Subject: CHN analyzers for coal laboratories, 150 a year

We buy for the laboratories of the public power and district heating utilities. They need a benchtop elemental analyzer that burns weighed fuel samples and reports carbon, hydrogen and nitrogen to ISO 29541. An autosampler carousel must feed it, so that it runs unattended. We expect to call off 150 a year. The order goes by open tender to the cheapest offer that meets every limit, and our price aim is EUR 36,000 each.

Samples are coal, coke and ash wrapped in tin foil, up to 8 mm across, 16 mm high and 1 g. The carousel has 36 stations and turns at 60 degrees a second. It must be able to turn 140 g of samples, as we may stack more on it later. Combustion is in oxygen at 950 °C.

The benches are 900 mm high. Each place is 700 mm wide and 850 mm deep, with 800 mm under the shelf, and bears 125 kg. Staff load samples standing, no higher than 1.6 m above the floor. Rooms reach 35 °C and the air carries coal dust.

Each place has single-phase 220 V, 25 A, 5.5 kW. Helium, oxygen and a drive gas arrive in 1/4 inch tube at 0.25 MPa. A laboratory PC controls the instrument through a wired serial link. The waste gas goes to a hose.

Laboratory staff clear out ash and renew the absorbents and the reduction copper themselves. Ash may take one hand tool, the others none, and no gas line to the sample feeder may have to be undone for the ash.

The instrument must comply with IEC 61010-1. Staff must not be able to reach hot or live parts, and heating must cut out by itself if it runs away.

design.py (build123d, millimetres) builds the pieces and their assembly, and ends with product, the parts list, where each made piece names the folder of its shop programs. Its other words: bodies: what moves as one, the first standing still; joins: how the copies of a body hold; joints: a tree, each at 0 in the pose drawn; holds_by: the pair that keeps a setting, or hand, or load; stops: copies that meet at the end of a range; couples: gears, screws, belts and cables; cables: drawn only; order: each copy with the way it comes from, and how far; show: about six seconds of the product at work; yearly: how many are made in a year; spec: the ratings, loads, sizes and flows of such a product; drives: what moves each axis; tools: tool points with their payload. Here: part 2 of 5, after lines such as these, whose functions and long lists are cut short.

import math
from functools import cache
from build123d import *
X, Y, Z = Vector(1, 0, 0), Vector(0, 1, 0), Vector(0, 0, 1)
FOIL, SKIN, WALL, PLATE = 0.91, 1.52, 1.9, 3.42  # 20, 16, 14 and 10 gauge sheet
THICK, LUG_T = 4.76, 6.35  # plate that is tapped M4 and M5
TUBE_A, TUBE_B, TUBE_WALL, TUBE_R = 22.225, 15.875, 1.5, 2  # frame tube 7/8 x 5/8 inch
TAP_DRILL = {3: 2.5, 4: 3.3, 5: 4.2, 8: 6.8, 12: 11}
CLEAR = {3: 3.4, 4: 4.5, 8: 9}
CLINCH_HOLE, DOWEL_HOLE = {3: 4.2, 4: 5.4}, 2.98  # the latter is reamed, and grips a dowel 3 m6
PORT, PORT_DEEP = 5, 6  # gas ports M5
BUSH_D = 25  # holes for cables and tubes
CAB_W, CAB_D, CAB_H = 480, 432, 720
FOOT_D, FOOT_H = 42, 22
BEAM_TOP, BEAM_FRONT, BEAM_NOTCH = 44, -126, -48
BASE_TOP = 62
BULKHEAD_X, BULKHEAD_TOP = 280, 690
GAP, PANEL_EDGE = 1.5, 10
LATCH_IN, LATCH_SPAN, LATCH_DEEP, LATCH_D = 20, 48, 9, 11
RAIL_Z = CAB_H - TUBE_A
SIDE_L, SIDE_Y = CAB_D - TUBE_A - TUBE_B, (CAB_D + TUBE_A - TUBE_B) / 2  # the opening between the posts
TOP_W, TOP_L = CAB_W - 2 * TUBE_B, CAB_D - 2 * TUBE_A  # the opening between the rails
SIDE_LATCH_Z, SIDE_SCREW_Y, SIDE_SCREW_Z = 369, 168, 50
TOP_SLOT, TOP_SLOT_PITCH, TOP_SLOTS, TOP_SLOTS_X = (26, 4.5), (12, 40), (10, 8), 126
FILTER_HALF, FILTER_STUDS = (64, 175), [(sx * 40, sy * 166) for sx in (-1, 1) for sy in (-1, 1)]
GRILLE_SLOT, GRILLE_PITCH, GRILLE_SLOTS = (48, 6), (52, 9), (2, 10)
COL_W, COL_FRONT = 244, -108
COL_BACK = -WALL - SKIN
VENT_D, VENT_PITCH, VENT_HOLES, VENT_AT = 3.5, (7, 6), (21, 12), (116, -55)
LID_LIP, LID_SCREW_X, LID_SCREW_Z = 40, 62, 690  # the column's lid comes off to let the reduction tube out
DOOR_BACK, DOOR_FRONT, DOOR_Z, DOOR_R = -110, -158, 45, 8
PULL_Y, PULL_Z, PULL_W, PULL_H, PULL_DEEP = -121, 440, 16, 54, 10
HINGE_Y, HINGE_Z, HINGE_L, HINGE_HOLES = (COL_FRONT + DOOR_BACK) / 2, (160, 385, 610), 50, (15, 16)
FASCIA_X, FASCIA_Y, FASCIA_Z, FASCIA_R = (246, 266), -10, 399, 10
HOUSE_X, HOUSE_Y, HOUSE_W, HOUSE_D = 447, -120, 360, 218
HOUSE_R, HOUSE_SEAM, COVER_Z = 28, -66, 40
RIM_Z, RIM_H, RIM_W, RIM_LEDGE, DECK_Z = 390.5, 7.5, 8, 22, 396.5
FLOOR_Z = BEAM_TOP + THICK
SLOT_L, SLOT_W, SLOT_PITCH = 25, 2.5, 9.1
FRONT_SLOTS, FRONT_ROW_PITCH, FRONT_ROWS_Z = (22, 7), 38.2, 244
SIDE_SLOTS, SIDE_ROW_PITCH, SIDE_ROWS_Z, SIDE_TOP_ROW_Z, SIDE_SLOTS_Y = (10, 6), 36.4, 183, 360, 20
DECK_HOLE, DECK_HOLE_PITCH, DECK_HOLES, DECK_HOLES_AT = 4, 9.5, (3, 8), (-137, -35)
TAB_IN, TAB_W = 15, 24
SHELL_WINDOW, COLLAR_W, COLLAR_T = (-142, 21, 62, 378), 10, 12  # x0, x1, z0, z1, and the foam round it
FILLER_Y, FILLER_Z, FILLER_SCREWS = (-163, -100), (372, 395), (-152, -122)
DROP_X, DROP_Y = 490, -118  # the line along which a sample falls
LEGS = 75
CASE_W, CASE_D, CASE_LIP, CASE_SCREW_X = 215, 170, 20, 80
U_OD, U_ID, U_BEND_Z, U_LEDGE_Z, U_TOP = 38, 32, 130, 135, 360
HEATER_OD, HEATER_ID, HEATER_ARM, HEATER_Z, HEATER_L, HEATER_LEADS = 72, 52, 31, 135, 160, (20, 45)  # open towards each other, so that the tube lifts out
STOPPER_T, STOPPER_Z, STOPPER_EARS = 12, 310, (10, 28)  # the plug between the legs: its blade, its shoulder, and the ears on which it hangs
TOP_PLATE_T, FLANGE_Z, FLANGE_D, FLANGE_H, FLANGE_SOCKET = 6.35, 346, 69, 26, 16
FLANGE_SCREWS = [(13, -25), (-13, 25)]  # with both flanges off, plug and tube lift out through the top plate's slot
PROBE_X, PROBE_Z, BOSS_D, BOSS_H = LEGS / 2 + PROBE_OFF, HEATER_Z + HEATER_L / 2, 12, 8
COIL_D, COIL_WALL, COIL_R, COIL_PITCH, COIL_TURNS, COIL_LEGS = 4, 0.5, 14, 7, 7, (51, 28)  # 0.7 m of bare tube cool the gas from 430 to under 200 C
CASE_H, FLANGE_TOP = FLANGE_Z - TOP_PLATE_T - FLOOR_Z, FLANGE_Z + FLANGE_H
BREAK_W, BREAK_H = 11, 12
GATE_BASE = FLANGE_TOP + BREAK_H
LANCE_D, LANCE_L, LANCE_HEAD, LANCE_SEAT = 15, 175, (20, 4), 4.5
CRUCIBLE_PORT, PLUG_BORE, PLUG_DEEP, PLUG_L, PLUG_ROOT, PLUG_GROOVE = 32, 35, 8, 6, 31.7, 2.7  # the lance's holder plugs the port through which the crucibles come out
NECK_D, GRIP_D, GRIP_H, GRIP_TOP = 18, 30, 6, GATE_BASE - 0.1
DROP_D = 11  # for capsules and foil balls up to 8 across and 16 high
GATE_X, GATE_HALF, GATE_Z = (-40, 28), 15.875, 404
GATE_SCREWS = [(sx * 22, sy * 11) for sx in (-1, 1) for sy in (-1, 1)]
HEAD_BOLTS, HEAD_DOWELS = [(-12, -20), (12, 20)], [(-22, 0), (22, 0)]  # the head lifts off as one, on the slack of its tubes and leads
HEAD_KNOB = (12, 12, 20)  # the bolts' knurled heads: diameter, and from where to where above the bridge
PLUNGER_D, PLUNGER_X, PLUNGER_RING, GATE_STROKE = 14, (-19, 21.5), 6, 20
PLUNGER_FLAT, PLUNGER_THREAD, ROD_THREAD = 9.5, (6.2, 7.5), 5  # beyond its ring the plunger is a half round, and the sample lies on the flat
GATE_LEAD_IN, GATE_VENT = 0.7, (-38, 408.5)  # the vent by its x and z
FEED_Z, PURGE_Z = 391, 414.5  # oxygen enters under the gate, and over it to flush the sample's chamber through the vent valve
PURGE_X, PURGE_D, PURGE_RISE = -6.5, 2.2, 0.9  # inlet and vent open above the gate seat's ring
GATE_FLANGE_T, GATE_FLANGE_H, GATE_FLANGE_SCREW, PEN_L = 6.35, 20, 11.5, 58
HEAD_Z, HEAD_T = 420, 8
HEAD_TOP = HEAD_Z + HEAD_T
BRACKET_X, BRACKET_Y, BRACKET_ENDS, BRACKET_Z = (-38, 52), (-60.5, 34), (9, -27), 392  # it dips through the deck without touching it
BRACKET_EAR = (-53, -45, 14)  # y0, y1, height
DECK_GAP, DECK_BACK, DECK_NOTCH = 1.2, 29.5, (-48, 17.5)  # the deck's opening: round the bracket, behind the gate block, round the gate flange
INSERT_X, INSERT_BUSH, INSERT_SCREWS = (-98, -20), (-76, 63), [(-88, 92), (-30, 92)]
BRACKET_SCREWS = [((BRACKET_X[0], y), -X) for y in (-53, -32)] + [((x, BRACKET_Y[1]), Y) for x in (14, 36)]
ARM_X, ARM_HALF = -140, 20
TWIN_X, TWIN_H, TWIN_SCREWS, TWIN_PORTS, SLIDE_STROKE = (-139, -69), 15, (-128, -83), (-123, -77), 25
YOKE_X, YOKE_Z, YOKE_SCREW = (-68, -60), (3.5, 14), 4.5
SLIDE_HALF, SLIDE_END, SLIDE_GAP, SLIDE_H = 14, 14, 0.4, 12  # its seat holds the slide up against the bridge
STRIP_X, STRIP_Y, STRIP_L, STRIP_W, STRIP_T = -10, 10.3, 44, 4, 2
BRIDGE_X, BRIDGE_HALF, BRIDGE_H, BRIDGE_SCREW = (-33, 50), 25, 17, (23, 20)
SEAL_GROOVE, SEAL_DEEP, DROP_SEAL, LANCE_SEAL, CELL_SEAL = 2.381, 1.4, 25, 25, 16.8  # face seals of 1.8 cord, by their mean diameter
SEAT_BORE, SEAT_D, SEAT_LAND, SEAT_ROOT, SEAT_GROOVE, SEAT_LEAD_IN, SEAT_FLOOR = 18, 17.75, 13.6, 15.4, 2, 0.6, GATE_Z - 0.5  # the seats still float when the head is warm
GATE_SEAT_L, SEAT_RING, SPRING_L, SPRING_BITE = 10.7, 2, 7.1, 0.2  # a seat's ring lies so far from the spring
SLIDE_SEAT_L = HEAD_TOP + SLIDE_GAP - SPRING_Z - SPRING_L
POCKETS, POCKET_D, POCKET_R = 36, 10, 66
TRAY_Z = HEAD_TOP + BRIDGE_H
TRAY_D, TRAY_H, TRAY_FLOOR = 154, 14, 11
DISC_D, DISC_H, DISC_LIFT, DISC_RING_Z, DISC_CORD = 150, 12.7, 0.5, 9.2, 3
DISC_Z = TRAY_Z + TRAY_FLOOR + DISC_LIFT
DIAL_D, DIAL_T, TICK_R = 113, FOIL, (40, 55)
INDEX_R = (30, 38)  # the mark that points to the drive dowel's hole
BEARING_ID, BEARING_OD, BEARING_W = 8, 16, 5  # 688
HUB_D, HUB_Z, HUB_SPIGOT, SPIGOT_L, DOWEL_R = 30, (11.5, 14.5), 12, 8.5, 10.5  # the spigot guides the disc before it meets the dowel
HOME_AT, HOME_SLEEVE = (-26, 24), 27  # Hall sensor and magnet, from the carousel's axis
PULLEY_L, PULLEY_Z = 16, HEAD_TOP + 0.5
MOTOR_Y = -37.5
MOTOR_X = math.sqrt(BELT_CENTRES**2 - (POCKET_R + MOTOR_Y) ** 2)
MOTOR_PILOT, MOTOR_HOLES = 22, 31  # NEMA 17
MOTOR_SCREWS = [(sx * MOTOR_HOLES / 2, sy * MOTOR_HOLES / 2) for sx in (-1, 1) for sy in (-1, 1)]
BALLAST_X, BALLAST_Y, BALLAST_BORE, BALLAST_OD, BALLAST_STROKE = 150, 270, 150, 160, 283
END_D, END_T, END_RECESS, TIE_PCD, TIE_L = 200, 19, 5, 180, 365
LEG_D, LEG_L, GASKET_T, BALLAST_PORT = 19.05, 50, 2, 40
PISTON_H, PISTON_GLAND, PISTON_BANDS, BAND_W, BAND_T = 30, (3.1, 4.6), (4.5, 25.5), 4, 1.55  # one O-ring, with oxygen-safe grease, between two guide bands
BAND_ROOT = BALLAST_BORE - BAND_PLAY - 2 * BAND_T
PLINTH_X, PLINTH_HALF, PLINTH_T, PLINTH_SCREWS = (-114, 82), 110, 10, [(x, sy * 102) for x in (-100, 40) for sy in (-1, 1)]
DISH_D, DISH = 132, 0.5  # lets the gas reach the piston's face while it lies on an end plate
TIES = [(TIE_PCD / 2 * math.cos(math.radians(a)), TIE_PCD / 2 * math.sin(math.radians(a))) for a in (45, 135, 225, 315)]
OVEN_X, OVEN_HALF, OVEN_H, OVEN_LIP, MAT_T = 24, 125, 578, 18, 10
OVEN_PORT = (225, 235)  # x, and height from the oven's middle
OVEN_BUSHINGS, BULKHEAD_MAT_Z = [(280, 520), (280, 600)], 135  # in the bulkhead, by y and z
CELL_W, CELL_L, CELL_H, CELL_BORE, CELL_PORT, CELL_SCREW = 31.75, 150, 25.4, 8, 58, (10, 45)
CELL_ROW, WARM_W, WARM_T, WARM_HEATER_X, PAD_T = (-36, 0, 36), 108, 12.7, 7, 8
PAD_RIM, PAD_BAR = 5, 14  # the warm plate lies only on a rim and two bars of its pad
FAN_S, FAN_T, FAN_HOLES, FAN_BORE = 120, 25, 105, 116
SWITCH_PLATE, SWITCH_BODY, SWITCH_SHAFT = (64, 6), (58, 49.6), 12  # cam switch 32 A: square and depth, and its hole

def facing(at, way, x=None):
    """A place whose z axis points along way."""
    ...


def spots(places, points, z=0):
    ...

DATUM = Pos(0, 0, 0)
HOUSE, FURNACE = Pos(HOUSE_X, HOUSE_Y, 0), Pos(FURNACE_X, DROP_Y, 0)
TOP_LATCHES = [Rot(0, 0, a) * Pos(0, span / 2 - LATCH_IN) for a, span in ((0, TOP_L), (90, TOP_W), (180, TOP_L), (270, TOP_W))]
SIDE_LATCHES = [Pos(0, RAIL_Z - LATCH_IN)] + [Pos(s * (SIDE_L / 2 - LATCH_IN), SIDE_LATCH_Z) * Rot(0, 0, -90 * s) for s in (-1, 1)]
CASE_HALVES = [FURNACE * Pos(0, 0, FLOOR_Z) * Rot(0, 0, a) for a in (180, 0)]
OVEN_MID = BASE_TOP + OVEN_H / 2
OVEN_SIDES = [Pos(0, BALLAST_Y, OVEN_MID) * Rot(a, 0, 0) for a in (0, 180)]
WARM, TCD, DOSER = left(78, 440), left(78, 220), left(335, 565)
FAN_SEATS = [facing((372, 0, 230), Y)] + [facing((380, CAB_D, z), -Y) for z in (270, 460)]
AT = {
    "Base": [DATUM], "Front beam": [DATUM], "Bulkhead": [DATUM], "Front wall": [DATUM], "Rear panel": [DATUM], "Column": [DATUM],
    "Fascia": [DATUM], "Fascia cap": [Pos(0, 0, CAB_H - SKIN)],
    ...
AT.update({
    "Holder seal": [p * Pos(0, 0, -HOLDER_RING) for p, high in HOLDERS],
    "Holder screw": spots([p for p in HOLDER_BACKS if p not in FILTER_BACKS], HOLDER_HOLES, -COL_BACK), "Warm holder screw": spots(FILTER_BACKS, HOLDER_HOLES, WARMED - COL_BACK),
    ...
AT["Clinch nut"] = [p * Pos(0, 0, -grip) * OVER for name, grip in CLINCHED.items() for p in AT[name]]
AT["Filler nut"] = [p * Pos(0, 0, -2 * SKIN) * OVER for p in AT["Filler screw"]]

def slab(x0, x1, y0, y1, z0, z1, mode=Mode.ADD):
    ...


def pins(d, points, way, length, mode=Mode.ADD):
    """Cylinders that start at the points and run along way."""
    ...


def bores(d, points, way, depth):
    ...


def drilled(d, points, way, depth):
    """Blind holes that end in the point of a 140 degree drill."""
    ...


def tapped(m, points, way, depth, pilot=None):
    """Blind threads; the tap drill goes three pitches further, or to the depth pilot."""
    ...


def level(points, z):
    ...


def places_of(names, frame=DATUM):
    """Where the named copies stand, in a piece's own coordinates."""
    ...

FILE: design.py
def holes_under(names, d, way, face, t, frame=DATUM):
    """Holes through a wall, from face to face + t along way, under those of the named copies that stand square on it."""
    square = [p for name in names for p in (frame.inverse() * q for q in AT[name]) if abs(p.z_axis.direction.dot(way)) > 0.9]
    near = [p.position for p in square if abs(p.position.dot(way) - face) < (8 if "Bushing" in names else 50)]
    bores(d, [p + way * (face - p.dot(way)) for p in near], way, t)


def spun(profile):
    """A body of revolution about z, from (radius, z) corners."""
    with BuildSketch(Plane.XZ) as section:
        Polygon(*profile, align=None)
    revolve(section.sketch, Axis.Z)


def prism(corners, z0, z1, mode=Mode.ADD):
    """An outline of (x, y) or (x, y, radius) corners, extruded."""
    with BuildSketch(Plane.XY.offset(z0)) as outline:
        Polygon(*[c[:2] for c in corners], align=None)
        for x, y, radius in [c for c in corners if len(c) == 3]:
            fillet(outline.vertices().sort_by_distance((x, y, 0))[0], radius)
    extrude(outline.sketch, amount=z1 - z0, dir=Z, mode=mode)


def rounded(x0, x1, y0, y1, radius):
    return [(x0, y0, radius), (x1, y0, radius), (x1, y1, radius), (x0, y1, radius)]


def folded(line, t, z0, z1):
    """Sheet folded along a line of (x, y) ends and (x, y, radius) corners; the metal lies to the left of the line."""
    ways = [(Vector(*b[:2]) - Vector(*a[:2])).normalized() for a, b in zip(line, line[1:])]
    other = []
    for corner, before, after in zip(line, ways[:1] + ways, ways + ways[-1:]):
        p = Vector(*corner[:2]) + Z.cross(before if len(corner) == 2 else before + after) * t
        other.append((p.X, p.Y) if len(corner) == 2 else (p.X, p.Y, corner[2] - t * before.cross(after).Z))
    prism(line + other[::-1], z0, z1)


def flange(a, b, out, up, height, t, ears=0):
    """A right-angled bend of inside radius t on the edge a to b of a sheet's outer face, and its leg, which ears lengthen at both ends."""
    a, along = Vector(a), Vector(b) - Vector(a)
    with BuildSketch(Plane(origin=a, x_dir=out, z_dir=out.cross(up))) as bend:
        with Locations((0, 2 * t)):
            Circle(2 * t)
            Circle(t, mode=Mode.SUBTRACT)
        Rectangle(2 * t, 2 * t, align=Align.MIN, mode=Mode.INTERSECT)
    extrude(bend.sketch, amount=along.length, dir=along.normalized())
    p, q = a + out * t + up * 2 * t - along.normalized() * ears, a + along + out * 2 * t + up * height + along.normalized() * ears
    slab(p.X, q.X, p.Y, q.Y, p.Z, q.Z)


def pan(x0, x1, y0, y1, top, depth, t):
    """A sheet with its four edges folded down."""
    x0, x1, y0, y1 = x0 + 2 * t, x1 - 2 * t, y0 + 2 * t, y1 - 2 * t
    slab(x0, x1, y0, y1, top - t, top)
    for a, b, out in (((x0, y0), (x1, y0), -Y), ((x1, y0), (x1, y1), X), ((x1, y1), (x0, y1), Y), ((x0, y1), (x0, y0), -X)):
        flange((*a, top), (*b, top), out, -Z, depth, t, ears=t - 0.2)


def slots(plane, size, pitch, count, t, upright=True):
    """A field of oblong slots, cut t deep from the plane."""
    with BuildSketch(plane) as field:
        with GridLocations(*pitch, *count):
            SlotOverall(*size, rotation=90 if upright else 0)
    extrude(field.sketch, amount=-t, mode=Mode.SUBTRACT)


def seal_groove(mean_d, centre, out=Z):
    """The groove of a face seal, sunk into the face that looks along out."""
    with BuildSketch(Plane(origin=centre, z_dir=out)) as groove:
        Circle((mean_d + SEAL_GROOVE) / 2)
        Circle((mean_d - SEAL_GROOVE) / 2, mode=Mode.SUBTRACT)
    extrude(groove.sketch, amount=-SEAL_DEEP, mode=Mode.SUBTRACT)


def lead_in(d, point, way, size, angle=90):
    """A countersink, size wide, at the mouth of a bore that runs along way."""
    with Locations(facing(point, way)):
        Cone(d / 2 + size, d / 2, size / math.tan(math.radians(angle / 2)), align=(Align.CENTER, Align.CENTER, Align.MIN), mode=Mode.SUBTRACT)


def latch_holes(latches):
    bores(LATCH_D + 0.6, [p.position for p in latches], -Z, SKIN)
    bores(CLEAR[3], [p.position for p in spots(latches, [(-LATCH_SPAN / 2, 0), (LATCH_SPAN / 2, 0)])], -Z, SKIN)


# ---------------------------------------------------------------- frame
def make_base():
    bend, front, back = 2 * PLATE, TUBE_A, CAB_D - TUBE_B
    x0, x1, y0, y1 = SKIN + bend, CAB_W - SKIN - bend, bend, CAB_D - bend
    with BuildPart() as base:  # a pan whose corners are notched for the posts
        slab(x0, x1, front, back, BASE_TOP - PLATE, BASE_TOP)
        slab(TUBE_B, CAB_W - TUBE_B, y0, front, BASE_TOP - PLATE, BASE_TOP)
        slab(TUBE_A, CAB_W - TUBE_A, back, y1, BASE_TOP - PLATE, BASE_TOP)
        for a, b, out in (((TUBE_B, y0), (CAB_W - TUBE_B, y0), -Y), ((x1, front), (x1, back), X), ((CAB_W - TUBE_A, y1), (TUBE_A, y1), Y), ((x0, back), (x0, front), -X)):
            flange((*a, BASE_TOP), (*b, BASE_TOP), out, -Z, BASE_TOP - FOOT_H, PLATE)
        holes_under(["Leg screw"], 18, Z, BASE_TOP - PLATE, PLATE)  # their heads hang in these
        holes_under(["Earth stud"], CLEAR[4], Z, BASE_TOP - PLATE, PLATE)
        holes_under(["Filter screw", "Plinth screw"], CLINCH_HOLE[4], Z, BASE_TOP - PLATE, PLATE)
        for face in (SKIN, CAB_W - SKIN - PLATE):
            holes_under(["Panel screw"], CLINCH_HOLE[4], X, face, PLATE)
    return base.part


def make_front_beam():
    bend, end = 2 * PLATE, HOUSE_X + HOUSE_W / 2
    x0, x1, x2, y0, y1 = bend, CAB_W - SKIN, end - bend, BEAM_FRONT + bend, -bend
    with BuildPart() as beam:
        prism([(x0, y0), (x2, y0), (x2, BEAM_NOTCH), (x1, BEAM_NOTCH, 5), (x1, y1), (x0, y1)], BEAM_TOP - PLATE, BEAM_TOP)
        for a, b, out in (((x0, y0), (x2, y0), -Y), ((x2, y0), (x2, BEAM_NOTCH), X), ((x1, y1), (x0, y1), Y), ((x0, y1), (x0, y0), -X)):
            flange((*a, BEAM_TOP), (*b, BEAM_TOP), out, -Z, BEAM_TOP - FOOT_H, PLATE, ears=PLATE - 0.2)
    return beam.part


def foot_boss(length):
    with BuildPart() as boss:
        spun([(0, 0), (12.2, 0), (12.7, 0.5), (12.7, length), (0, length)])
        bores(8, [(0, 0, 0)], Z, length)
    return boss.part


def make_front_foot_boss():
    return foot_boss(BEAM_TOP - PLATE - FOOT_H)


def make_rear_foot_boss():
    return foot_boss(BASE_TOP - PLATE - FOOT_H)


def frame_tube(length):
    with BuildPart() as tube:
        with BuildSketch():
            RectangleRounded(TUBE_A, TUBE_B, TUBE_R)
            RectangleRounded(TUBE_A - 2 * TUBE_WALL, TUBE_B - 2 * TUBE_WALL, TUBE_R - TUBE_WALL, mode=Mode.SUBTRACT)
        extrude(amount=length)
    return tube.part


def make_post():
    return frame_tube(RAIL_Z - FOOT_H)


def make_side_rail():
    return frame_tube(CAB_D)


def make_cross_rail():
    return frame_tube(TOP_W)


def make_lug():
    with BuildPart() as lug:
        prism([(-10, -9, 4), (10, -9, 4), (10, LATCH_IN), (-10, LATCH_IN)], -LUG_T, 0)
        bores(5, [(0, 0, 0)], -Z, LUG_T)
    return lug.part


def make_bulkhead():
    with BuildPart() as wall:
        slab(BULKHEAD_X, BULKHEAD_X + THICK, 0, CAB_D, BASE_TOP, BULKHEAD_TOP)
        holes_under(["Cell screw", "TCD screw", "TCD cover screw", "Manifold screw", "Sink screw", "Rail screw", "Unit screw", "Warm valve screw"], 4, X, BULKHEAD_X, THICK)
        holes_under(["Standoff"], 3, X, BULKHEAD_X, THICK)
        holes_under(["Bushing"], BUSH_D, X, BULKHEAD_X, THICK)
    return wall.part


def make_front_wall():
    fan = FAN_SEATS[0].position
    with BuildPart() as wall:
        slab(0, CAB_W, -WALL, 0, BEAM_TOP + 1, CAB_H)
        bores(FAN_BORE, [fan], -Y, WALL)
        holes_under(["Holder screw", "Warm holder screw"], CLEAR[4], Y, -WALL, WALL)
        holes_under(["Fan stud"], 4, Y, -WALL, WALL)
        holes_under(["Can screw", "Lid screw", "Tube cap screw"], CLINCH_HOLE[4], Y, -WALL, WALL)
        holes_under(["Bushing", "Tube grommet"], BUSH_D, Y, -WALL, WALL)
    return wall.part


def make_rear_panel():
    with BuildPart() as panel:
        slab(0, CAB_W, CAB_D, CAB_D + SKIN, FOOT_H + 1, CAB_H)
        for fan in FAN_SEATS[1:]:
            slots(Plane(origin=fan.position, x_dir=X, z_dir=-Y), GRILLE_SLOT, GRILLE_PITCH, GRILLE_SLOTS, SKIN, upright=False)
        holes_under(["Fan stud"], 4, Y, CAB_D, SKIN)
        holes_under(["Main switch screw"], CLEAR[4], Y, CAB_D, SKIN)
        holes_under(["Main switch"], SWITCH_SHAFT, Y, CAB_D, SKIN)
        holes_under(["Inlet regulator", "PC socket", "Vent port"], 16.4, Y, CAB_D, SKIN)
        holes_under(["Cord gland"], 25.4, Y, CAB_D, SKIN)
    return panel.part


def hinge_seats(side):
    """Notches for the knuckles and holes for the screws, in the column (side 1) or the door (side -1)."""
    for z in HINGE_Z:
        slab(0, SKIN, HINGE_Y, HINGE_Y + side * 3.5, z - HINGE_L / 2 - 0.5, z + HINGE_L / 2 + 0.5, Mode.SUBTRACT)
    bores(CLEAR[3], [p for p in places_of(["Hinge screw"]) if (p.Y - HINGE_Y) * side > 0], X, SKIN)


def make_column():
    bend = 2 * SKIN
    with BuildPart() as column:
        folded([(COL_W, COL_FRONT), (COL_W, -WALL, bend), (0, -WALL, bend), (0, COL_FRONT)], SKIN, BEAM_TOP + 0.2, CAB_H - SKIN)
        hinge_seats(1)
        holes_under(["Holder screw", "Warm holder screw", "Can screw", "Lid screw", "Tube cap screw"], CLEAR[4], Y, COL_BACK, SKIN)
        holes_under(["Bushing", "Tube grommet"], BUSH_D, Y, COL_BACK, SKIN)
        holes_under(["Bushing"], BUSH_D, X, COL_W - SKIN, SKIN)
    return column.part


def make_column_lid():
    back, inset = COL_BACK - 2 * SKIN, 5
    with BuildPart() as lid:
        slab(0, COL_W, COL_FRONT, back, CAB_H - SKIN, CAB_H)
        flange((inset, back, CAB_H), (COL_W - inset, back, CAB_H), Y, -Z, LID_LIP, SKIN)
        with BuildSketch(Plane.XY.offset(CAB_H)):  # the vent over the reduction furnace, in staggered rows
            with Locations(*[(VENT_AT[0] + s * VENT_PITCH[0] / 4, VENT_AT[1] + s * VENT_PITCH[1] / 2) for s in (-1, 1)]):
                with GridLocations(VENT_PITCH[0], 2 * VENT_PITCH[1], VENT_HOLES[0], VENT_HOLES[1] // 2):
                    Circle(VENT_D / 2)
        extrude(amount=-SKIN, mode=Mode.SUBTRACT)
        holes_under(["Lid screw"], CLEAR[4], Y, COL_BACK - SKIN, SKIN)
    return lid.part


def make_fascia():
    (x0, x1), bend = FASCIA_X, 2 * SKIN
    with BuildPart() as fascia:
        folded([(x0, COL_FRONT), (x1, COL_FRONT, bend), (x1, FASCIA_Y, FASCIA_R), (CAB_W, FASCIA_Y, bend), (CAB_W, -WALL)], SKIN, FASCIA_Z, CAB_H)
    return fascia.part


def make_fascia_cap():
    x0, x1, x2, y0, y1 = FASCIA_X[0], FASCIA_X[1] - SKIN, CAB_W - SKIN, COL_FRONT + SKIN, FASCIA_Y + SKIN
    with BuildPart() as cap:
        prism([(x0, y0), (x1, y0, SKIN), (x1, y1, FASCIA_R + SKIN), (x2, y1, SKIN), (x2, -WALL), (x0, -WALL)], 0, SKIN)
    return cap.part


# ---------------------------------------------------------------- panels and door
def make_top_cover():
    with BuildPart() as cover:
        pan(GAP - TOP_W / 2, TOP_W / 2 - GAP, GAP - TOP_L / 2, TOP_L / 2 - GAP, 0, PANEL_EDGE, SKIN)
        slots(Plane(origin=(TOP_SLOTS_X, 0, 0)), TOP_SLOT, TOP_SLOT_PITCH, TOP_SLOTS, SKIN)
        latch_holes(TOP_LATCHES)
    return cover.part


def filter_layer(t, hole):
    x, y = FILTER_HALF
    prism(rounded(-x, x, -y, y, 4), 0, t)
    bores(hole, level(FILTER_STUDS, 0), Z, t)


def make_air_filter():
    with BuildPart() as mat:
        filter_layer(MAT_T, 6)
    return mat.part


def make_filter_frame():
    with BuildPart() as frame:
        filter_layer(FOIL, CLEAR[4])
        with BuildSketch():
            with GridLocations(0, 2 * TOP_SLOT_PITCH[1], 1, TOP_SLOTS[1] // 2):
                RectangleRounded(2 * FILTER_HALF[0] - 16, 2 * TOP_SLOT_PITCH[1] - 8, 4)
        extrude(amount=FOIL, mode=Mode.SUBTRACT)
    return frame.part


def make_side_panel():
    half, top, low = SIDE_L / 2 - GAP, RAIL_Z - GAP - 2 * SKIN, BASE_TOP + 4
    flat = half - 2 * SKIN
    with BuildPart() as panel:
        slab(-flat, flat, FOOT_H + 1, top, -SKIN, 0)
        slab(-half, half, FOOT_H + 1, low - 2, -SKIN, 0)  # the skirt, which lies on the base
        flange((-flat, top, 0), (flat, top, 0), Y, -Z, PANEL_EDGE, SKIN, ears=SKIN - 0.2)
        for s in (-1, 1):
            slab(s * flat, s * (flat - 1), low - 2, low, -SKIN, 0, Mode.SUBTRACT)  # bend relief
            flange((s * flat, low, 0), (s * flat, top, 0), X * s, -Z, PANEL_EDGE, SKIN)
        latch_holes(SIDE_LATCHES)
        bores(CLEAR[4], [(s * SIDE_SCREW_Y, SIDE_SCREW_Z, 0) for s in (-1, 1)], -Z, SKIN)
    return panel.part


def make_door_skin():
    with BuildPart() as door:
        folded([(0, DOOR_BACK), (0, DOOR_FRONT, DOOR_R), (COL_W, DOOR_FRONT, DOOR_R), (COL_W, DOOR_BACK)], SKIN, DOOR_Z, CAB_H)
        slab(COL_W - SKIN, COL_W, PULL_Y - PULL_W / 2, PULL_Y + PULL_W / 2, PULL_Z - PULL_H / 2, PULL_Z + PULL_H / 2, Mode.SUBTRACT)
        hinge_seats(-1)
    return door.part


def make_door_cap():
    with BuildPart() as cap:
        prism([(SKIN, DOOR_FRONT + SKIN, DOOR_R - SKIN), (COL_W - SKIN, DOOR_FRONT + SKIN, DOOR_R - SKIN), (COL_W - SKIN, DOOR_BACK), (SKIN, DOOR_BACK)], 0, SKIN)
    return cap.part


def make_finger_cup():
    w, h = PULL_W / 2, PULL_H / 2
    with BuildPart() as cup:
        prism(rounded(-w - 2.5, w + 2.5, -h - 2.5, h + 2.5, 2), -PULL_DEEP, 0)
        prism(rounded(-w - 12, w + 2.5, -h - 12, h + 12, 2), -2, 0)  # the flange that is bonded to the door
        slab(-w, w, -h, h, 2 - PULL_DEEP, 0, Mode.SUBTRACT)
    return cup.part


# ---------------------------------------------------------------- furnace housing
def house_outline(inset):
    return rounded(inset - HOUSE_W / 2, HOUSE_W / 2 - inset, inset - HOUSE_D / 2, HOUSE_D / 2 - inset, max(HOUSE_R - inset, 8))


def make_housing_floor():
    with BuildPart() as floor:
        prism(house_outline(SKIN + 0.2), 0, THICK)
        holes_under(["Case screw", "Switch screw"], 4, Z, 0, THICK, AT["Housing floor"][0])
        holes_under(["Cover peg"], CLEAR[4], Z, 0, THICK, AT["Housing floor"][0])
    return floor.part


def make_housing_shell():
    x, y = HOUSE_W / 2, HOUSE_D / 2
    with BuildPart() as shell:
        folded([(x, HOUSE_SEAM), (x, y, HOUSE_R), (-x, y, HOUSE_R), (-x, HOUSE_SEAM)], SKIN, BEAM_TOP, RIM_Z)
        for z, rows in ((SIDE_ROWS_Z, SIDE_SLOTS[1]), (SIDE_TOP_ROW_Z, 1)):
            slots(Plane(origin=(x, SIDE_SLOTS_Y, z), x_dir=Y, z_dir=X), (SLOT_L, SLOT_W), (SLOT_PITCH, SIDE_ROW_PITCH), (SIDE_SLOTS[0], rows), SKIN)
        slab(*SHELL_WINDOW[:2], y - SKIN, y, *SHELL_WINDOW[2:], Mode.SUBTRACT)
        holes_under(["Bushing"], BUSH_D, X, -x, SKIN, HOUSE)
        holes_under(["Filler screw"], CLINCH_HOLE[3], X, -x, SKIN, HOUSE)
    return shell.part


def make_front_cover():
    x, y, seam = HOUSE_W / 2, -HOUSE_D / 2, HOUSE_SEAM - 0.5
    with BuildPart() as cover:
        folded([(-x, seam), (-x, y, HOUSE_R), (x, y, HOUSE_R), (x, seam)], SKIN, COVER_Z, RIM_Z - GAP)
        slots(Plane(origin=(0, y, FRONT_ROWS_Z), x_dir=X, z_dir=-Y), (SLOT_L, SLOT_W), (SLOT_PITCH, FRONT_ROW_PITCH), FRONT_SLOTS, SKIN)
    return cover.part


def make_tab():
    with BuildPart() as tab:
        prism([(-TAB_W / 2, -8, 4), (TAB_W / 2, -8, 4), (TAB_W / 2, TAB_IN - SKIN), (-TAB_W / 2, TAB_IN - SKIN)], -PLATE, 0)
        bores(4, [(0, 0, 0)], -Z, PLATE)
    return tab.part


def make_rim():
    with BuildPart() as rim:
        prism(house_outline(0), 0, RIM_H)
        chamfer(rim.edges().group_by(Axis.Z)[-1], 1)
        prism(house_outline(RIM_W), DECK_Z - SKIN - RIM_Z, RIM_H, Mode.SUBTRACT)  # the rebate for the deck
        prism(house_outline(RIM_LEDGE), 0, RIM_H, Mode.SUBTRACT)
        with Locations(*places_of(["Rim screw", "Cover screw"], AT["Rim"][0])):  # under the deck
            CounterSinkHole(CLEAR[4] / 2, 4.48, counter_sink_angle=90)
        holes_under(["Insert screw"], 3, Z, 0, RIM_H, AT["Rim"][0])
    return rim.part


def make_deck():
    """It lies in the rim under the loading head, and lifts out once the head is off."""
    x0, x1, y0, y1 = BRACKET_X[0] - DECK_GAP, BRACKET_X[1] + DECK_GAP, BRACKET_Y[0] - DECK_GAP, BRACKET_Y[1] + DECK_GAP
    end, (notch, half) = BRACKET_ENDS[0] - DECK_GAP, DECK_NOTCH
    opening = [(x0, y0, 3), (x1, y0, 3), (x1, y1), (end, y1), (end, DECK_BACK), (INSERT_X[1], DECK_BACK, 2), (INSERT_X[1], HOUSE_D), (INSERT_X[0], HOUSE_D),
               (INSERT_X[0], DECK_BACK), (x0, DECK_BACK, 2), (x0, half, 1), (notch, half, 1), (notch, -half, 1), (x0, -half, 1)]
    with BuildPart() as deck:
        prism(house_outline(RIM_W + 0.3), 0, SKIN)
        with Locations((*DECK_HOLES_AT, SKIN)):
            with GridLocations(DECK_HOLE_PITCH, DECK_HOLE_PITCH, *DECK_HOLES):
                Hole(DECK_HOLE / 2)
        prism([(x + DROP_X - HOUSE_X, y + DROP_Y - HOUSE_Y, *radius) for x, y, *radius in opening], 0, SKIN, Mode.SUBTRACT)
    return deck.part


def make_deck_insert():  # it shuts the deck's slot and carries the bushing of the head's tubes
    back = HOUSE_Y + HOUSE_D / 2 - RIM_W - 0.3 - DROP_Y
    with BuildPart() as insert:
        prism(rounded(INSERT_X[0] + 0.3, INSERT_X[1] - 0.3, DECK_BACK + 0.3, back, 1), 0, SKIN)
        bores(BUSH_D, [(*INSERT_BUSH, 0)], Z, SKIN)
        bores(CLEAR[3], level(INSERT_SCREWS, 0), Z, SKIN)
    return insert.part


def make_duct_collar():  # squeezed between front wall and housing, it leads all of the fan's air to the furnace
    x0, x1, z0, z1 = SHELL_WINDOW
    with BuildPart() as collar:
        prism(rounded(x0 - COLLAR_W, x1 + COLLAR_W, z0 - COLLAR_W, z1 + COLLAR_W, 4), 0, COLLAR_T)
        prism(rounded(x0, x1, z0, z1, 2), 0, COLLAR_T, Mode.SUBTRACT)
    return collar.part


def make_filler():
    (y0, y1), (z0, z1) = FILLER_Y, FILLER_Z
    with BuildPart() as filler:
        slab(-SKIN, 0, y0, y1, z0, z1 - 2 * SKIN)
        flange((0, y0, z1 - 2 * SKIN), (0, y1, z1 - 2 * SKIN), Z, -X, HOUSE_X - HOUSE_W / 2 - FASCIA_X[0], SKIN)
        holes_under(["Filler screw"], CLEAR[3], X, -SKIN, SKIN, AT["Filler"][0])
    return filler.part


# ---------------------------------------------------------------- combustion furnace
def make_furnace_case():
    x, y, top = CASE_W / 2 - 2 * WALL, -CASE_D / 2, CASE_H - 2 * WALL
    with BuildPart() as case:
        slab(-x, x, y, y + WALL, 2 * WALL, top)
        for s in (-1, 1):
            flange((s * x, y, 2 * WALL), (s * x, y, top), X * s, Y, CASE_D / 2 - 0.5, WALL)
        flange((-x, y, top), (x, y, top), Z, Y, CASE_LIP, WALL)
        flange((-x, y + WALL, 2 * WALL), (x, y + WALL, 2 * WALL), -Z, -Y, CASE_LIP, WALL)
        slab(-CASE_W, CASE_W, -10, 0, HEATER_Z - FLOOR_Z + HEATER_LEADS[0] - 10, HEATER_Z - FLOOR_Z + HEATER_LEADS[1] + 10, Mode.SUBTRACT)  # for the heaters' leads
        bores(CLEAR[4], places_of(["Case screw"], CASE_HALVES[0])[:2], -Z, WALL)
        bores(CLINCH_HOLE[4], places_of(["Top plate screw"], CASE_HALVES[0])[:2], -Z, TOP_PLATE_T + WALL)
        bores(BOSS_D, places_of(["Probe boss"], CASE_HALVES[1]), Y, WALL)
    return case.part


def make_top_plate():
    frame, (x, y) = AT["Top plate"][0], STOPPER_EARS
    with BuildPart() as plate:
        prism(rounded(-CASE_W / 2, CASE_W / 2, -CASE_D / 2, CASE_D / 2, 5), 0, TOP_PLATE_T)
        with BuildSketch():  # the plate stays on while tube and plug are changed
            SlotCenterToCenter(LEGS, U_OD + 2)
            RectangleRounded(2 * x + 2, 2 * y + 2, 1)
        extrude(amount=TOP_PLATE_T, mode=Mode.SUBTRACT)
        holes_under(["Top plate screw"], CLEAR[4], Z, 0, TOP_PLATE_T, frame)
        holes_under(["Flange screw", "Thermostat"], 4, Z, 0, TOP_PLATE_T, frame)
    return plate.part


def tube_flange(upper):
    """A flange that seals on a leg of the combustion tube; upper is its section above the socket, from the top down."""
    r, socket, groove, z = FLANGE_D / 2, U_OD / 2 + 0.3, U_OD / 2 + 2.1, FLANGE_SOCKET / 2
    spun([(socket + 0.8, 0), (r - 0.5, 0), (r, 0.5), (r, FLANGE_H - 0.5), (r - 0.5, FLANGE_H), *upper, (socket, FLANGE_SOCKET),
          (socket, z + 1.6), (groove, z + 1.6), (groove, z - 1.6), (socket, z - 1.6), (socket, 0.8)])
    bores(CLEAR[4], level(FLANGE_SCREWS, 0), Z, FLANGE_H)

def make_head_flange():
    seat, bore, ledge = PLUG_BORE / 2, CRUCIBLE_PORT / 2, FLANGE_H - PLUG_DEEP
    with BuildPart() as head:
        tube_flange([(seat + 0.6, FLANGE_H), (seat, FLANGE_H - 1.5), (seat, ledge), (bore, ledge), (bore, FLANGE_SOCKET)])
        tapped(4, level(HEAD_BOLTS, FLANGE_H), -Z, 8.5)
        bores(DOWEL_HOLE, level(HEAD_DOWELS, FLANGE_H), -Z, 5.5)
        drilled(2.8, level(HEAD_DOWELS, FLANGE_H), -Z, 7)
    return head.part


def make_outlet_flange():
    with BuildPart() as outlet:
        tube_flange([(PORT / 2, FLANGE_H), (PORT / 2, FLANGE_SOCKET)])
    return outlet.part


def make_cooling_coil():
    """It lies in the fan's air, and hands the gas on to the heated PTFE line."""
    (first, last), length = COIL_LEGS, COIL_TURNS * COIL_PITCH
    with BuildPart() as coil:
        with BuildLine() as way:
            Line((0, 0, 0), (first, 0, 0))
            add(Plane(origin=(first, 0, -COIL_R), x_dir=Z, z_dir=Y) * Edge.make_helix(COIL_PITCH, length, COIL_R))
            Line((first, length, 0), (first + last, length, 0))
        with BuildSketch(Plane.YZ):
            Circle(COIL_D / 2)
            Circle(COIL_D / 2 - COIL_WALL, mode=Mode.SUBTRACT)
        sweep(path=way.line, is_frenet=True)
    return coil.part


def make_lance_holder():
    """It is lifted by its rim, and brings the lance out with it."""
    plug, root, neck, grip, seat, bore = PLUG_BORE / 2 - 0.05, PLUG_ROOT / 2, NECK_D / 2, GRIP_D / 2, LANCE_HEAD[0] / 2 + 0.2, LANCE_D / 2 + 0.5
    top, low, high = GRIP_TOP - FLANGE_TOP + PLUG_DEEP, (PLUG_L - PLUG_GROOVE) / 2, (PLUG_L + PLUG_GROOVE) / 2
    with BuildPart() as holder:
        spun([(bore, 0), (plug - 0.5, 0), (plug, 0.5), (plug, low), (root, low), (root, high), (plug, high), (plug, PLUG_L), (neck, PLUG_L), (neck, top - GRIP_H),
              (grip, top - GRIP_H), (grip, top - 0.3), (grip - 0.3, top), (seat, top), (seat, top - LANCE_SEAT), (bore, top - LANCE_SEAT)])
        seal_groove(LANCE_SEAL, (0, 0, top))
    return holder.part


# ---------------------------------------------------------------- loading head
def make_heat_break():
    screws = [(0, y, 0) for x, y in GATE_SCREWS[:2]]
    with BuildPart() as bar:
        slab(-BREAK_W / 2, BREAK_W / 2, -GATE_HALF, GATE_HALF, 0, BREAK_H)
        bores(CLEAR[3], screws + [(0, 0, 0)], Z, BREAK_H)  # the dowel passes in the middle
        bores(6.5, screws, Z, 3.5)
    return bar.part


def make_gate_block():
    high, z, feed, purge = (at - GATE_BASE for at in (HEAD_Z, GATE_Z, FEED_Z, PURGE_Z))
    with BuildPart() as block:
        slab(*GATE_X, -GATE_HALF, GATE_HALF, 0, high)
        bores(DROP_D, [(0, 0, 0)], Z, high)
        bores(SEAT_BORE, [(0, 0, high)], -Z, HEAD_Z - SEAT_FLOOR)
        lead_in(SEAT_BORE, (0, 0, high), -Z, SEAT_LEAD_IN)
        tapped(4, level(GATE_SCREWS, high), -Z, 10)
        drilled(3.1, level(HEAD_DOWELS, 0), Z, 4)
        tapped(3, level(GATE_SCREWS, 0), Z, 9)  # for the heat breaks
        bores(PLUNGER_D, [(GATE_X[0], 0, z)], X, PLUNGER_X[1] - GATE_X[0] + 1)  # reamed H7
        drilled(PLUNGER_D - 0.5, [(GATE_X[0], 0, z)], X, PLUNGER_X[1] - GATE_X[0] + 2)
        lead_in(PLUNGER_D, (GATE_X[0], 0, z), X, GATE_LEAD_IN)
        drilled(2, [(GATE_VENT[0], GATE_HALF, GATE_VENT[1] - GATE_BASE)], -Y, GATE_HALF - 3)  # vents the room behind the plunger
        tapped(3, [(GATE_X[0], s * GATE_FLANGE_SCREW, z) for s in (-1, 1)], X, 8)
        for out in (Y, -Y):  # oxygen inlet and relief valve
            tapped(PORT, [out * GATE_HALF + Z * feed], -out, 5, pilot=7)
            drilled(2, [out * GATE_HALF + Z * feed], -out, GATE_HALF - 3)
        for mouth, way, pilot, deep in ((Vector(PURGE_X, GATE_HALF, purge), -Y, 7, 12), (Vector(GATE_X[1], 0, purge), -X, 14, 20)):  # purge inlet and vent valve
            bores(PORT, [mouth], way, 5)
            bores(TAP_DRILL[PORT], [mouth], way, pilot)
            drilled(PURGE_D, [mouth + Z * PURGE_RISE], way, deep)
        seal_groove(DROP_SEAL, (0, 0, high))
    return block.part


def make_gate_plunger():
    """Drawn back, it brings its fork under the seat: the sample falls through, and the prongs carry the seat."""
    r, root, length = PLUNGER_D / 2 - 0.02, 5.7, PLUNGER_X[1] - PLUNGER_X[0]
    groove = [(r, PLUNGER_RING - 1), (root, PLUNGER_RING - 1), (root, PLUNGER_RING + 1), (r, PLUNGER_RING + 1)]
    with BuildPart() as plunger:
        spun([(0, 0), (r - 0.5, 0), (r, 0.5), *groove, (r, length - 0.3), (r - 0.3, length), (0, length)])
        slab(-r, r, 0, r, PLUNGER_FLAT, length, Mode.SUBTRACT)  # ground flat
        with BuildSketch(Plane.XZ) as fork:
            with Locations((0, GATE_STROKE - PLUNGER_X[0] + DROP_D / 2)):
                SlotCenterToCenter(DROP_D, DROP_D, rotation=90)
        extrude(fork.sketch, amount=r, mode=Mode.SUBTRACT)
        tapped(4, [(0, 0, 0)], Z, *PLUNGER_THREAD)
    return plunger.part


def floating_seat(length):
    """A seat that stands on its land."""
    r, bore, root, ring_z = SEAT_D / 2, DROP_D / 2, SEAT_ROOT / 2, length - SEAT_RING
    low, high = ring_z - SEAT_GROOVE / 2, ring_z + SEAT_GROOVE / 2
    with BuildPart() as seat:
        spun([(bore, 0), (SEAT_LAND / 2, 0), (r, 1), (r, low), (root, low), (root, high), (r, high), (r, length), (bore + 1, length), (bore, length - 1)])
    return seat.part


def make_gate_seat():
    return floating_seat(GATE_SEAT_L)


def make_slide_seat():
    return floating_seat(SLIDE_SEAT_L)


def make_gate_flange():
    with BuildPart() as plate:
        slab(-GATE_HALF, GATE_HALF, -GATE_FLANGE_H / 2, GATE_FLANGE_H / 2, 0, GATE_FLANGE_T)
        bores(8, [(0, 0, 0)], Z, GATE_FLANGE_T)  # M8 x 1 for the cylinder's nose
        bores(CLEAR[3], [(s * GATE_FLANGE_SCREW, 0, 0) for s in (-1, 1)], Z, GATE_FLANGE_T)
    return plate.part


def head_outline():
    x0, x1, y0, y1 = BRACKET_X[0] + SKIN, BRACKET_X[1] - SKIN, BRACKET_Y[0] + SKIN, BRACKET_Y[1] - SKIN
    return [(x0, y0, 2), (x1, y0, 2), (x1, y1, 2), (x0, y1, 2), (x0, ARM_HALF, 6), (ARM_X, ARM_HALF, 1), (ARM_X, -ARM_HALF, 1), (x0, -ARM_HALF, 6)]


def make_head_plate():
    motor = [(MOTOR_X + x, MOTOR_Y + y, HEAD_T) for x, y in MOTOR_SCREWS]
    with BuildPart() as plate:
        prism(head_outline(), 0, HEAD_T)
        bores(SEAT_BORE, [(0, 0, 0)], Z, HEAD_T)
        lead_in(SEAT_BORE, (0, 0, HEAD_T), -Z, SEAT_LEAD_IN)
        bores(MOTOR_PILOT + 0.5, [(MOTOR_X, MOTOR_Y, 0)], Z, HEAD_T)
        bores(CLEAR[3], motor + [(x, 0, HEAD_T) for x in TWIN_SCREWS], -Z, HEAD_T)
        bores(6.5, motor[1::2], -Z, 3.5)  # these two lie under the bridge
        bores(CLEAR[4], level(GATE_SCREWS + HEAD_BOLTS, 0), Z, HEAD_T)
        bores(8, level(GATE_SCREWS, HEAD_T), -Z, 4.5)
        bores(4, [(sx * BRIDGE_SCREW[0], sy * BRIDGE_SCREW[1], 0) for sx in (-1, 1) for sy in (-1, 1)], Z, HEAD_T)
        bores(9, [(HOME_AT[0], HOME_AT[1] - POCKET_R, 0)], Z, HEAD_T)  # for the home sensor's lead
        for (x, y), way in BRACKET_SCREWS:
            tapped(3, [Vector(x, y, HEAD_T / 2) - way * SKIN], -way, 6)
    return plate.part


def make_loader_bracket():
    (x0, x1), (y0, y1), bend = BRACKET_X, BRACKET_Y, 2 * SKIN
    with BuildPart() as bracket:
        folded([(x0, BRACKET_ENDS[1]), (x0, y0, bend), (x1, y0, bend), (x1, y1, bend), (BRACKET_ENDS[0], y1)], SKIN, BRACKET_Z, HEAD_TOP)
        slab(x1 - SKIN, x1, *BRACKET_EAR[:2], HEAD_TOP, HEAD_TOP + BRACKET_EAR[2])
        for (x, y), way in BRACKET_SCREWS:
            bores(CLEAR[3], [(x, y, HEAD_Z + HEAD_T / 2)], -way, SKIN)
    return bracket.part


def make_slide():
    with BuildPart() as slide:
        slab(YOKE_X[1], SLIDE_END, -SLIDE_HALF, SLIDE_HALF, SLIDE_GAP, SLIDE_H)
        slab(*YOKE_X, -SLIDE_HALF, SLIDE_HALF, SLIDE_GAP, YOKE_Z[0])  # the tongue under the cylinder's yoke
        with Locations((0, 0, SLIDE_H)):  # the funnel
            CounterSinkHole(DROP_D / 2, DROP_D / 2 + 0.7, counter_sink_angle=90)
        lead_in(DROP_D, (0, 0, SLIDE_GAP), Z, 0.4, 120)  # passes over the seat without cutting it
        bores(3, [(sum(YOKE_X) / 2, s * YOKE_SCREW, 0) for s in (-1, 1)], Z, YOKE_Z[0])
        with BuildSketch(Plane.XY.offset(SLIDE_H)):
            with Locations((STRIP_X, -STRIP_Y), (STRIP_X, STRIP_Y)):
                SlotOverall(STRIP_L + 0.2, STRIP_W + 0.2)
        extrude(amount=-STRIP_T / 2, mode=Mode.SUBTRACT)
    return slide.part


def make_guide_strip():
    with BuildPart() as strip:
        with BuildSketch():
            SlotOverall(STRIP_L, STRIP_W)
        extrude(amount=STRIP_T)
    return strip.part


def make_bridge():
    with BuildPart() as bridge:
        slab(*BRIDGE_X, -BRIDGE_HALF, BRIDGE_HALF, 0, BRIDGE_H)
        slab(*BRIDGE_X, -SLIDE_HALF - 0.2, SLIDE_HALF + 0.2, 0, SLIDE_H + STRIP_T / 2, Mode.SUBTRACT)
        bores(DROP_D, [(0, 0, 0)], Z, BRIDGE_H)
        bores(CLEAR[4], [(sx * BRIDGE_SCREW[0], sy * BRIDGE_SCREW[1], 0) for sx in (-1, 1) for sy in (-1, 1)] + level(HEAD_BOLTS, 0), Z, BRIDGE_H)
    return bridge.part


# ---------------------------------------------------------------- carousel
def make_tray():
    r, recess, seat, shoulder = TRAY_D / 2, DISC_D / 2 + 0.5, (BEARING_OD - 0.01) / 2, TRAY_FLOOR - 2 * BEARING_W
    screws = [(s * BRIDGE_SCREW[0], POCKET_R - BRIDGE_SCREW[1], TRAY_FLOOR) for s in (-1, 1)]
    with BuildPart() as tray:
        spun([(seat - 1, 0), (r - 0.5, 0), (r, 0.5), (r, TRAY_H - 1), (r - 1, TRAY_H), (recess, TRAY_H), (recess, TRAY_FLOOR),
              (seat + 0.3, TRAY_FLOOR), (seat, TRAY_FLOOR - 0.3), (seat, shoulder), (seat - 1, shoulder)])  # press seat for two 688 bearings
        bores(DROP_D, [(0, POCKET_R, TRAY_FLOOR)], -Z, TRAY_FLOOR)
        bores(CLEAR[4], screws, -Z, TRAY_FLOOR)  # their play sets the belt's tension
        bores(8, [(HEAD_BOLTS[0][0], HEAD_BOLTS[0][1] + POCKET_R, 0)], Z, TRAY_FLOOR)  # the front head bolt passes here
        bores(8, screws, -Z, 4.5)
        bores(5, [(*HOME_AT, 0)], Z, TRAY_FLOOR)
    return tray.part


def make_hub_shaft():
    r, hub, spigot, end, (z0, z1) = BEARING_ID / 2, HUB_D / 2, HUB_SPIGOT / 2 - 0.02, PULLEY_Z - TRAY_Z, HUB_Z
    with BuildPart() as shaft:
        spun([(0, end), (r - 0.5, end), (r, end + 0.5), (r, TRAY_FLOOR), (r + 1, TRAY_FLOOR), (r + 1, z0), (hub, z0), (hub, z1),
              (spigot, z1), (spigot, z1 + SPIGOT_L - 1), (spigot - 1, z1 + SPIGOT_L), (0, z1 + SPIGOT_L)])
        slab(-r, r, r - 0.5, r, end, end + 7, Mode.SUBTRACT)  # the flat for the pulley's set screw
        bores(DOWEL_HOLE, [(DOWEL_R, 0, z0)], Z, z1 - z0)
    return shaft.part


def make_carousel_disc():
    r, root, dial, hub, bore = DISC_D / 2, DISC_D / 2 - 2, DIAL_D / 2 + 0.3, HUB_D / 2 + 0.5, HUB_SPIGOT / 2
    seat, low, high = TRAY_Z + HUB_Z[1] - DISC_Z, DISC_RING_Z - DISC_CORD / 2, DISC_RING_Z + DISC_CORD / 2
    middle, half, deep = math.hypot(HEAD_BOLTS[0][0], HEAD_BOLTS[0][1] + POCKET_R), HEAD_KNOB[0] / 2 + 1, HEAD_KNOB[2] - TRAY_FLOOR - DISC_LIFT + 1
    with BuildPart() as disc:
        spun([(hub, 0), (middle - half, 0), (middle - half, deep), (middle + half, deep), (middle + half, 0),  # this groove passes over the front head bolt
              (r - 0.5, 0), (r, 0.5), (r, low), (root, low), (root, high), (r, high), (r, DISC_H - 0.5), (r - 0.5, DISC_H),
              (dial, DISC_H), (dial, DISC_H - DIAL_T), (bore, DISC_H - DIAL_T), (bore, seat + 0.5), (bore + 0.5, seat), (hub, seat)])
        with Locations((0, 0, DISC_H)):
            with PolarLocations(POCKET_R, POCKETS):
                CounterSinkHole(POCKET_D / 2, POCKET_D / 2 + 0.3, counter_sink_angle=90)
        bores(3.1, [(DOWEL_R, 0, 0)], Z, DISC_H)
        bores(6.1, [(*HOME_AT, 0)], Z, 3.2)
    return disc.part


def make_dial():
    with BuildPart() as dial:
        pins(DIAL_D, [(0, 0, 0)], Z, DIAL_T)
        with BuildSketch(Plane.XY.offset(DIAL_T)):  # a tick between each two pockets
            with PolarLocations(sum(TICK_R) / 2, POCKETS, start_angle=180 / POCKETS):
                Rectangle(TICK_R[1] - TICK_R[0], 0.2)
            with Locations((sum(INDEX_R) / 2, 0)):
                Rectangle(INDEX_R[1] - INDEX_R[0], 0.2)
        extrude(amount=-0.3, mode=Mode.SUBTRACT)
    return dial.part


# ---------------------------------------------------------------- ballast and oven
def make_ballast_plinth():
    """The ballast goes in and out on it, and it keeps the oven's heat from the base."""
    with BuildPart() as plinth:
        prism(rounded(*PLINTH_X, -PLINTH_HALF, PLINTH_HALF, 5), 0, PLINTH_T)
        bores(CLEAR[8], level(TIES, 0), Z, PLINTH_T)
        bores(CLEAR[4], level(PLINTH_SCREWS, 0), Z, PLINTH_T)
    return plinth.part


def make_ballast_leg():
    with BuildPart() as leg:
        r = LEG_D / 2
        spun([(0, 0), (r - 0.5, 0), (r, 0.5), (r, LEG_L - 0.5), (r - 0.5, LEG_L), (0, LEG_L)])
        tapped(8, [(0, 0, 0)], Z, 19)
        tapped(8, [(0, 0, LEG_L)], -Z, 19)
    return leg.part


def end_plate(ports):
    r, recess, floor = END_D / 2, BALLAST_OD / 2 + 1, END_T - END_RECESS
    spun([(0, 0), (r - 1, 0), (r, 1), (r, END_T - 1), (r - 1, END_T), (recess + 1, END_T), (recess, END_T - 1), (recess, floor),
          (DISH_D / 2, floor), (DISH_D / 2, floor - DISH), (0, floor - DISH)])
    bores(CLEAR[8], level(TIES, 0), Z, END_T)
    bores(PORT, level(ports, 0), Z, floor)


def make_ballast_bottom():
    with BuildPart() as plate:
        end_plate([(0, -BALLAST_PORT), (0, 0), (0, BALLAST_PORT)])  # inlet, pressure sensor, outlet
    return plate.part


def make_ballast_lid():
    with BuildPart() as plate:
        end_plate([(-1.5 * BALLAST_PORT, 0), (1.5 * BALLAST_PORT, 0)])  # drive gas, relief valve
        bores(8, [(0, 0, 0)], Z, END_T)  # the encoder's nose
    return plate.part


def make_ballast_piston():
    r, bands = BALLAST_BORE / 2 - 0.5, [(z, BAND_ROOT / 2, BAND_W / 2 + 0.1) for z in PISTON_BANDS]
    seats = sorted(bands + [(PISTON_H / 2, BALLAST_BORE / 2 - PISTON_GLAND[0], PISTON_GLAND[1] / 2)])
    grooves = [corner for z, root, half in seats for corner in ((r, z - half), (root, z - half), (root, z + half), (r, z + half))]
    with BuildPart() as piston:
        spun([(0, 0), (r - 1, 0), (r, 1), *grooves, (r, PISTON_H - 1), (r - 1, PISTON_H), (0, PISTON_H)])
        bores(14, [(0, 0, PISTON_H)], -Z, 10)  # the wire's eye stands in this well
        tapped(4, [(0, 0, PISTON_H - 10)], -Z, 8)
    return piston.part


def ring(outer, inner, high):
    with BuildPart() as part:
        pins(outer, [(0, 0, 0)], Z, high)
        bores(inner, [(0, 0, 0)], Z, high)
    return part.part


def make_ballast_gasket():
    return ring(BALLAST_OD + 1, BALLAST_BORE + 1, GASKET_T)


def oven_ports(y, t):
    bores(BUSH_D, [(OVEN_PORT[0], y, s * OVEN_PORT[1]) for s in (-1, 1)], Y, t)


def make_oven_side():
    with BuildPart() as side:
        folded([(BULKHEAD_X, WALL - OVEN_HALF), (OVEN_X, WALL - OVEN_HALF, 2 * WALL), (OVEN_X, WALL - OVEN_HALF - OVEN_LIP)], WALL, -OVEN_H / 2, OVEN_H / 2)
        oven_ports(-OVEN_HALF, WALL)
        bores(CLINCH_HOLE[4], places_of(["Oven screw"], OVEN_SIDES[0])[:2], X, SKIN + WALL)
    return side.part


def make_side_mat():
    with BuildPart() as mat:
        slab(OVEN_X + 4, BULKHEAD_X, WALL - OVEN_HALF, WALL + MAT_T - OVEN_HALF, -OVEN_H / 2, OVEN_H / 2)
        bores(BUSH_D + 4, [(OVEN_PORT[0], -OVEN_HALF, s * OVEN_PORT[1]) for s in (-1, 1)], Y, WALL + MAT_T)
    return mat.part


def make_oven_cover():
    x, y, top = OVEN_X - SKIN, OVEN_HALF + OVEN_LIP - WALL, OVEN_H / 2
    with BuildPart() as cover:
        slab(x, OVEN_X, -y, y, 1 - top, top - SKIN + 1)
        flange((x, -y, top - SKIN + 1), (x, y, top - SKIN + 1), Z, X, BULKHEAD_X - x - 1, SKIN)
        holes_under(["Oven screw"], CLEAR[4], X, x, SKIN, OVEN_SIDES[0])
        slab(x, OVEN_X, OVEN_HALF - 9, y, SIDE_LATCH_Z - OVEN_MID - 12, SIDE_LATCH_Z - OVEN_MID + 12, Mode.SUBTRACT)  # to pass the rear post's lug
    return cover.part


def make_cover_mat():
    y = OVEN_HALF - WALL - MAT_T - 0.5
    with BuildPart() as mat:
        slab(OVEN_X, OVEN_X + MAT_T, -y, y, 1 - OVEN_H / 2, OVEN_H / 2 - MAT_T)
    return mat.part


def make_roof_mat():
    y, top = OVEN_HALF - WALL - MAT_T - 0.5, OVEN_H / 2 + 1
    with BuildPart() as mat:
        slab(OVEN_X + 2, BULKHEAD_X - 1, -y, y, top - MAT_T, top)
    return mat.part


def make_bulkhead_mat():
    x, y = BULKHEAD_X - MAT_T, OVEN_HALF - WALL - MAT_T - 0.5
    with BuildPart() as mat:
        slab(x, BULKHEAD_X, BALLAST_Y - y, BALLAST_Y + y, BULKHEAD_MAT_Z, BASE_TOP + OVEN_H - MAT_T)
        for seat, half in zip(places_of(["Oven heater", "Dosing valve"]), (31, 23)):
            slab(x, BULKHEAD_X, seat.Y - half, seat.Y + half, seat.Z - 46, seat.Z + 46, Mode.SUBTRACT)
        bores(BUSH_D + 1, [(x, *at) for at in OVEN_BUSHINGS], X, MAT_T)
    return mat.part


# ---------------------------------------------------------------- detectors
def warm_layer(t):
    slab(-WARM_W / 2, WARM_W / 2, -CELL_L / 2, CELL_L / 2, 0, t)
    holes_under(["Cell screw"], CLEAR[4], Z, 0, t, WARM)


def make_cell_pad():
    x, end, bar = WARM_W / 2 - PAD_RIM, CELL_L / 2 - PAD_RIM, [CELL_SCREW[1] + s * PAD_BAR / 2 for s in (-1, 1)]
    with BuildPart() as pad:
        warm_layer(PAD_T)
        for y0, y1 in ((-end, -bar[1]), (-bar[0], bar[0]), (bar[1], end)):  # windows of still air
            prism(rounded(-x, x, y0, y1, 3), 0, PAD_T, Mode.SUBTRACT)
    return pad.part


def make_cell_mat():
    with BuildPart() as mat:
        slab(-WARM_W / 2, WARM_W / 2, -CELL_L / 2, CELL_L / 2, 0, MAT_T)
        holes_under(["Cell fitting"], 10, Z, 0, MAT_T, AT["Cell mat"][0])
        holes_under(["Cell screw"], 7.5, Z, 0, MAT_T, AT["Cell mat"][0])
    return mat.part
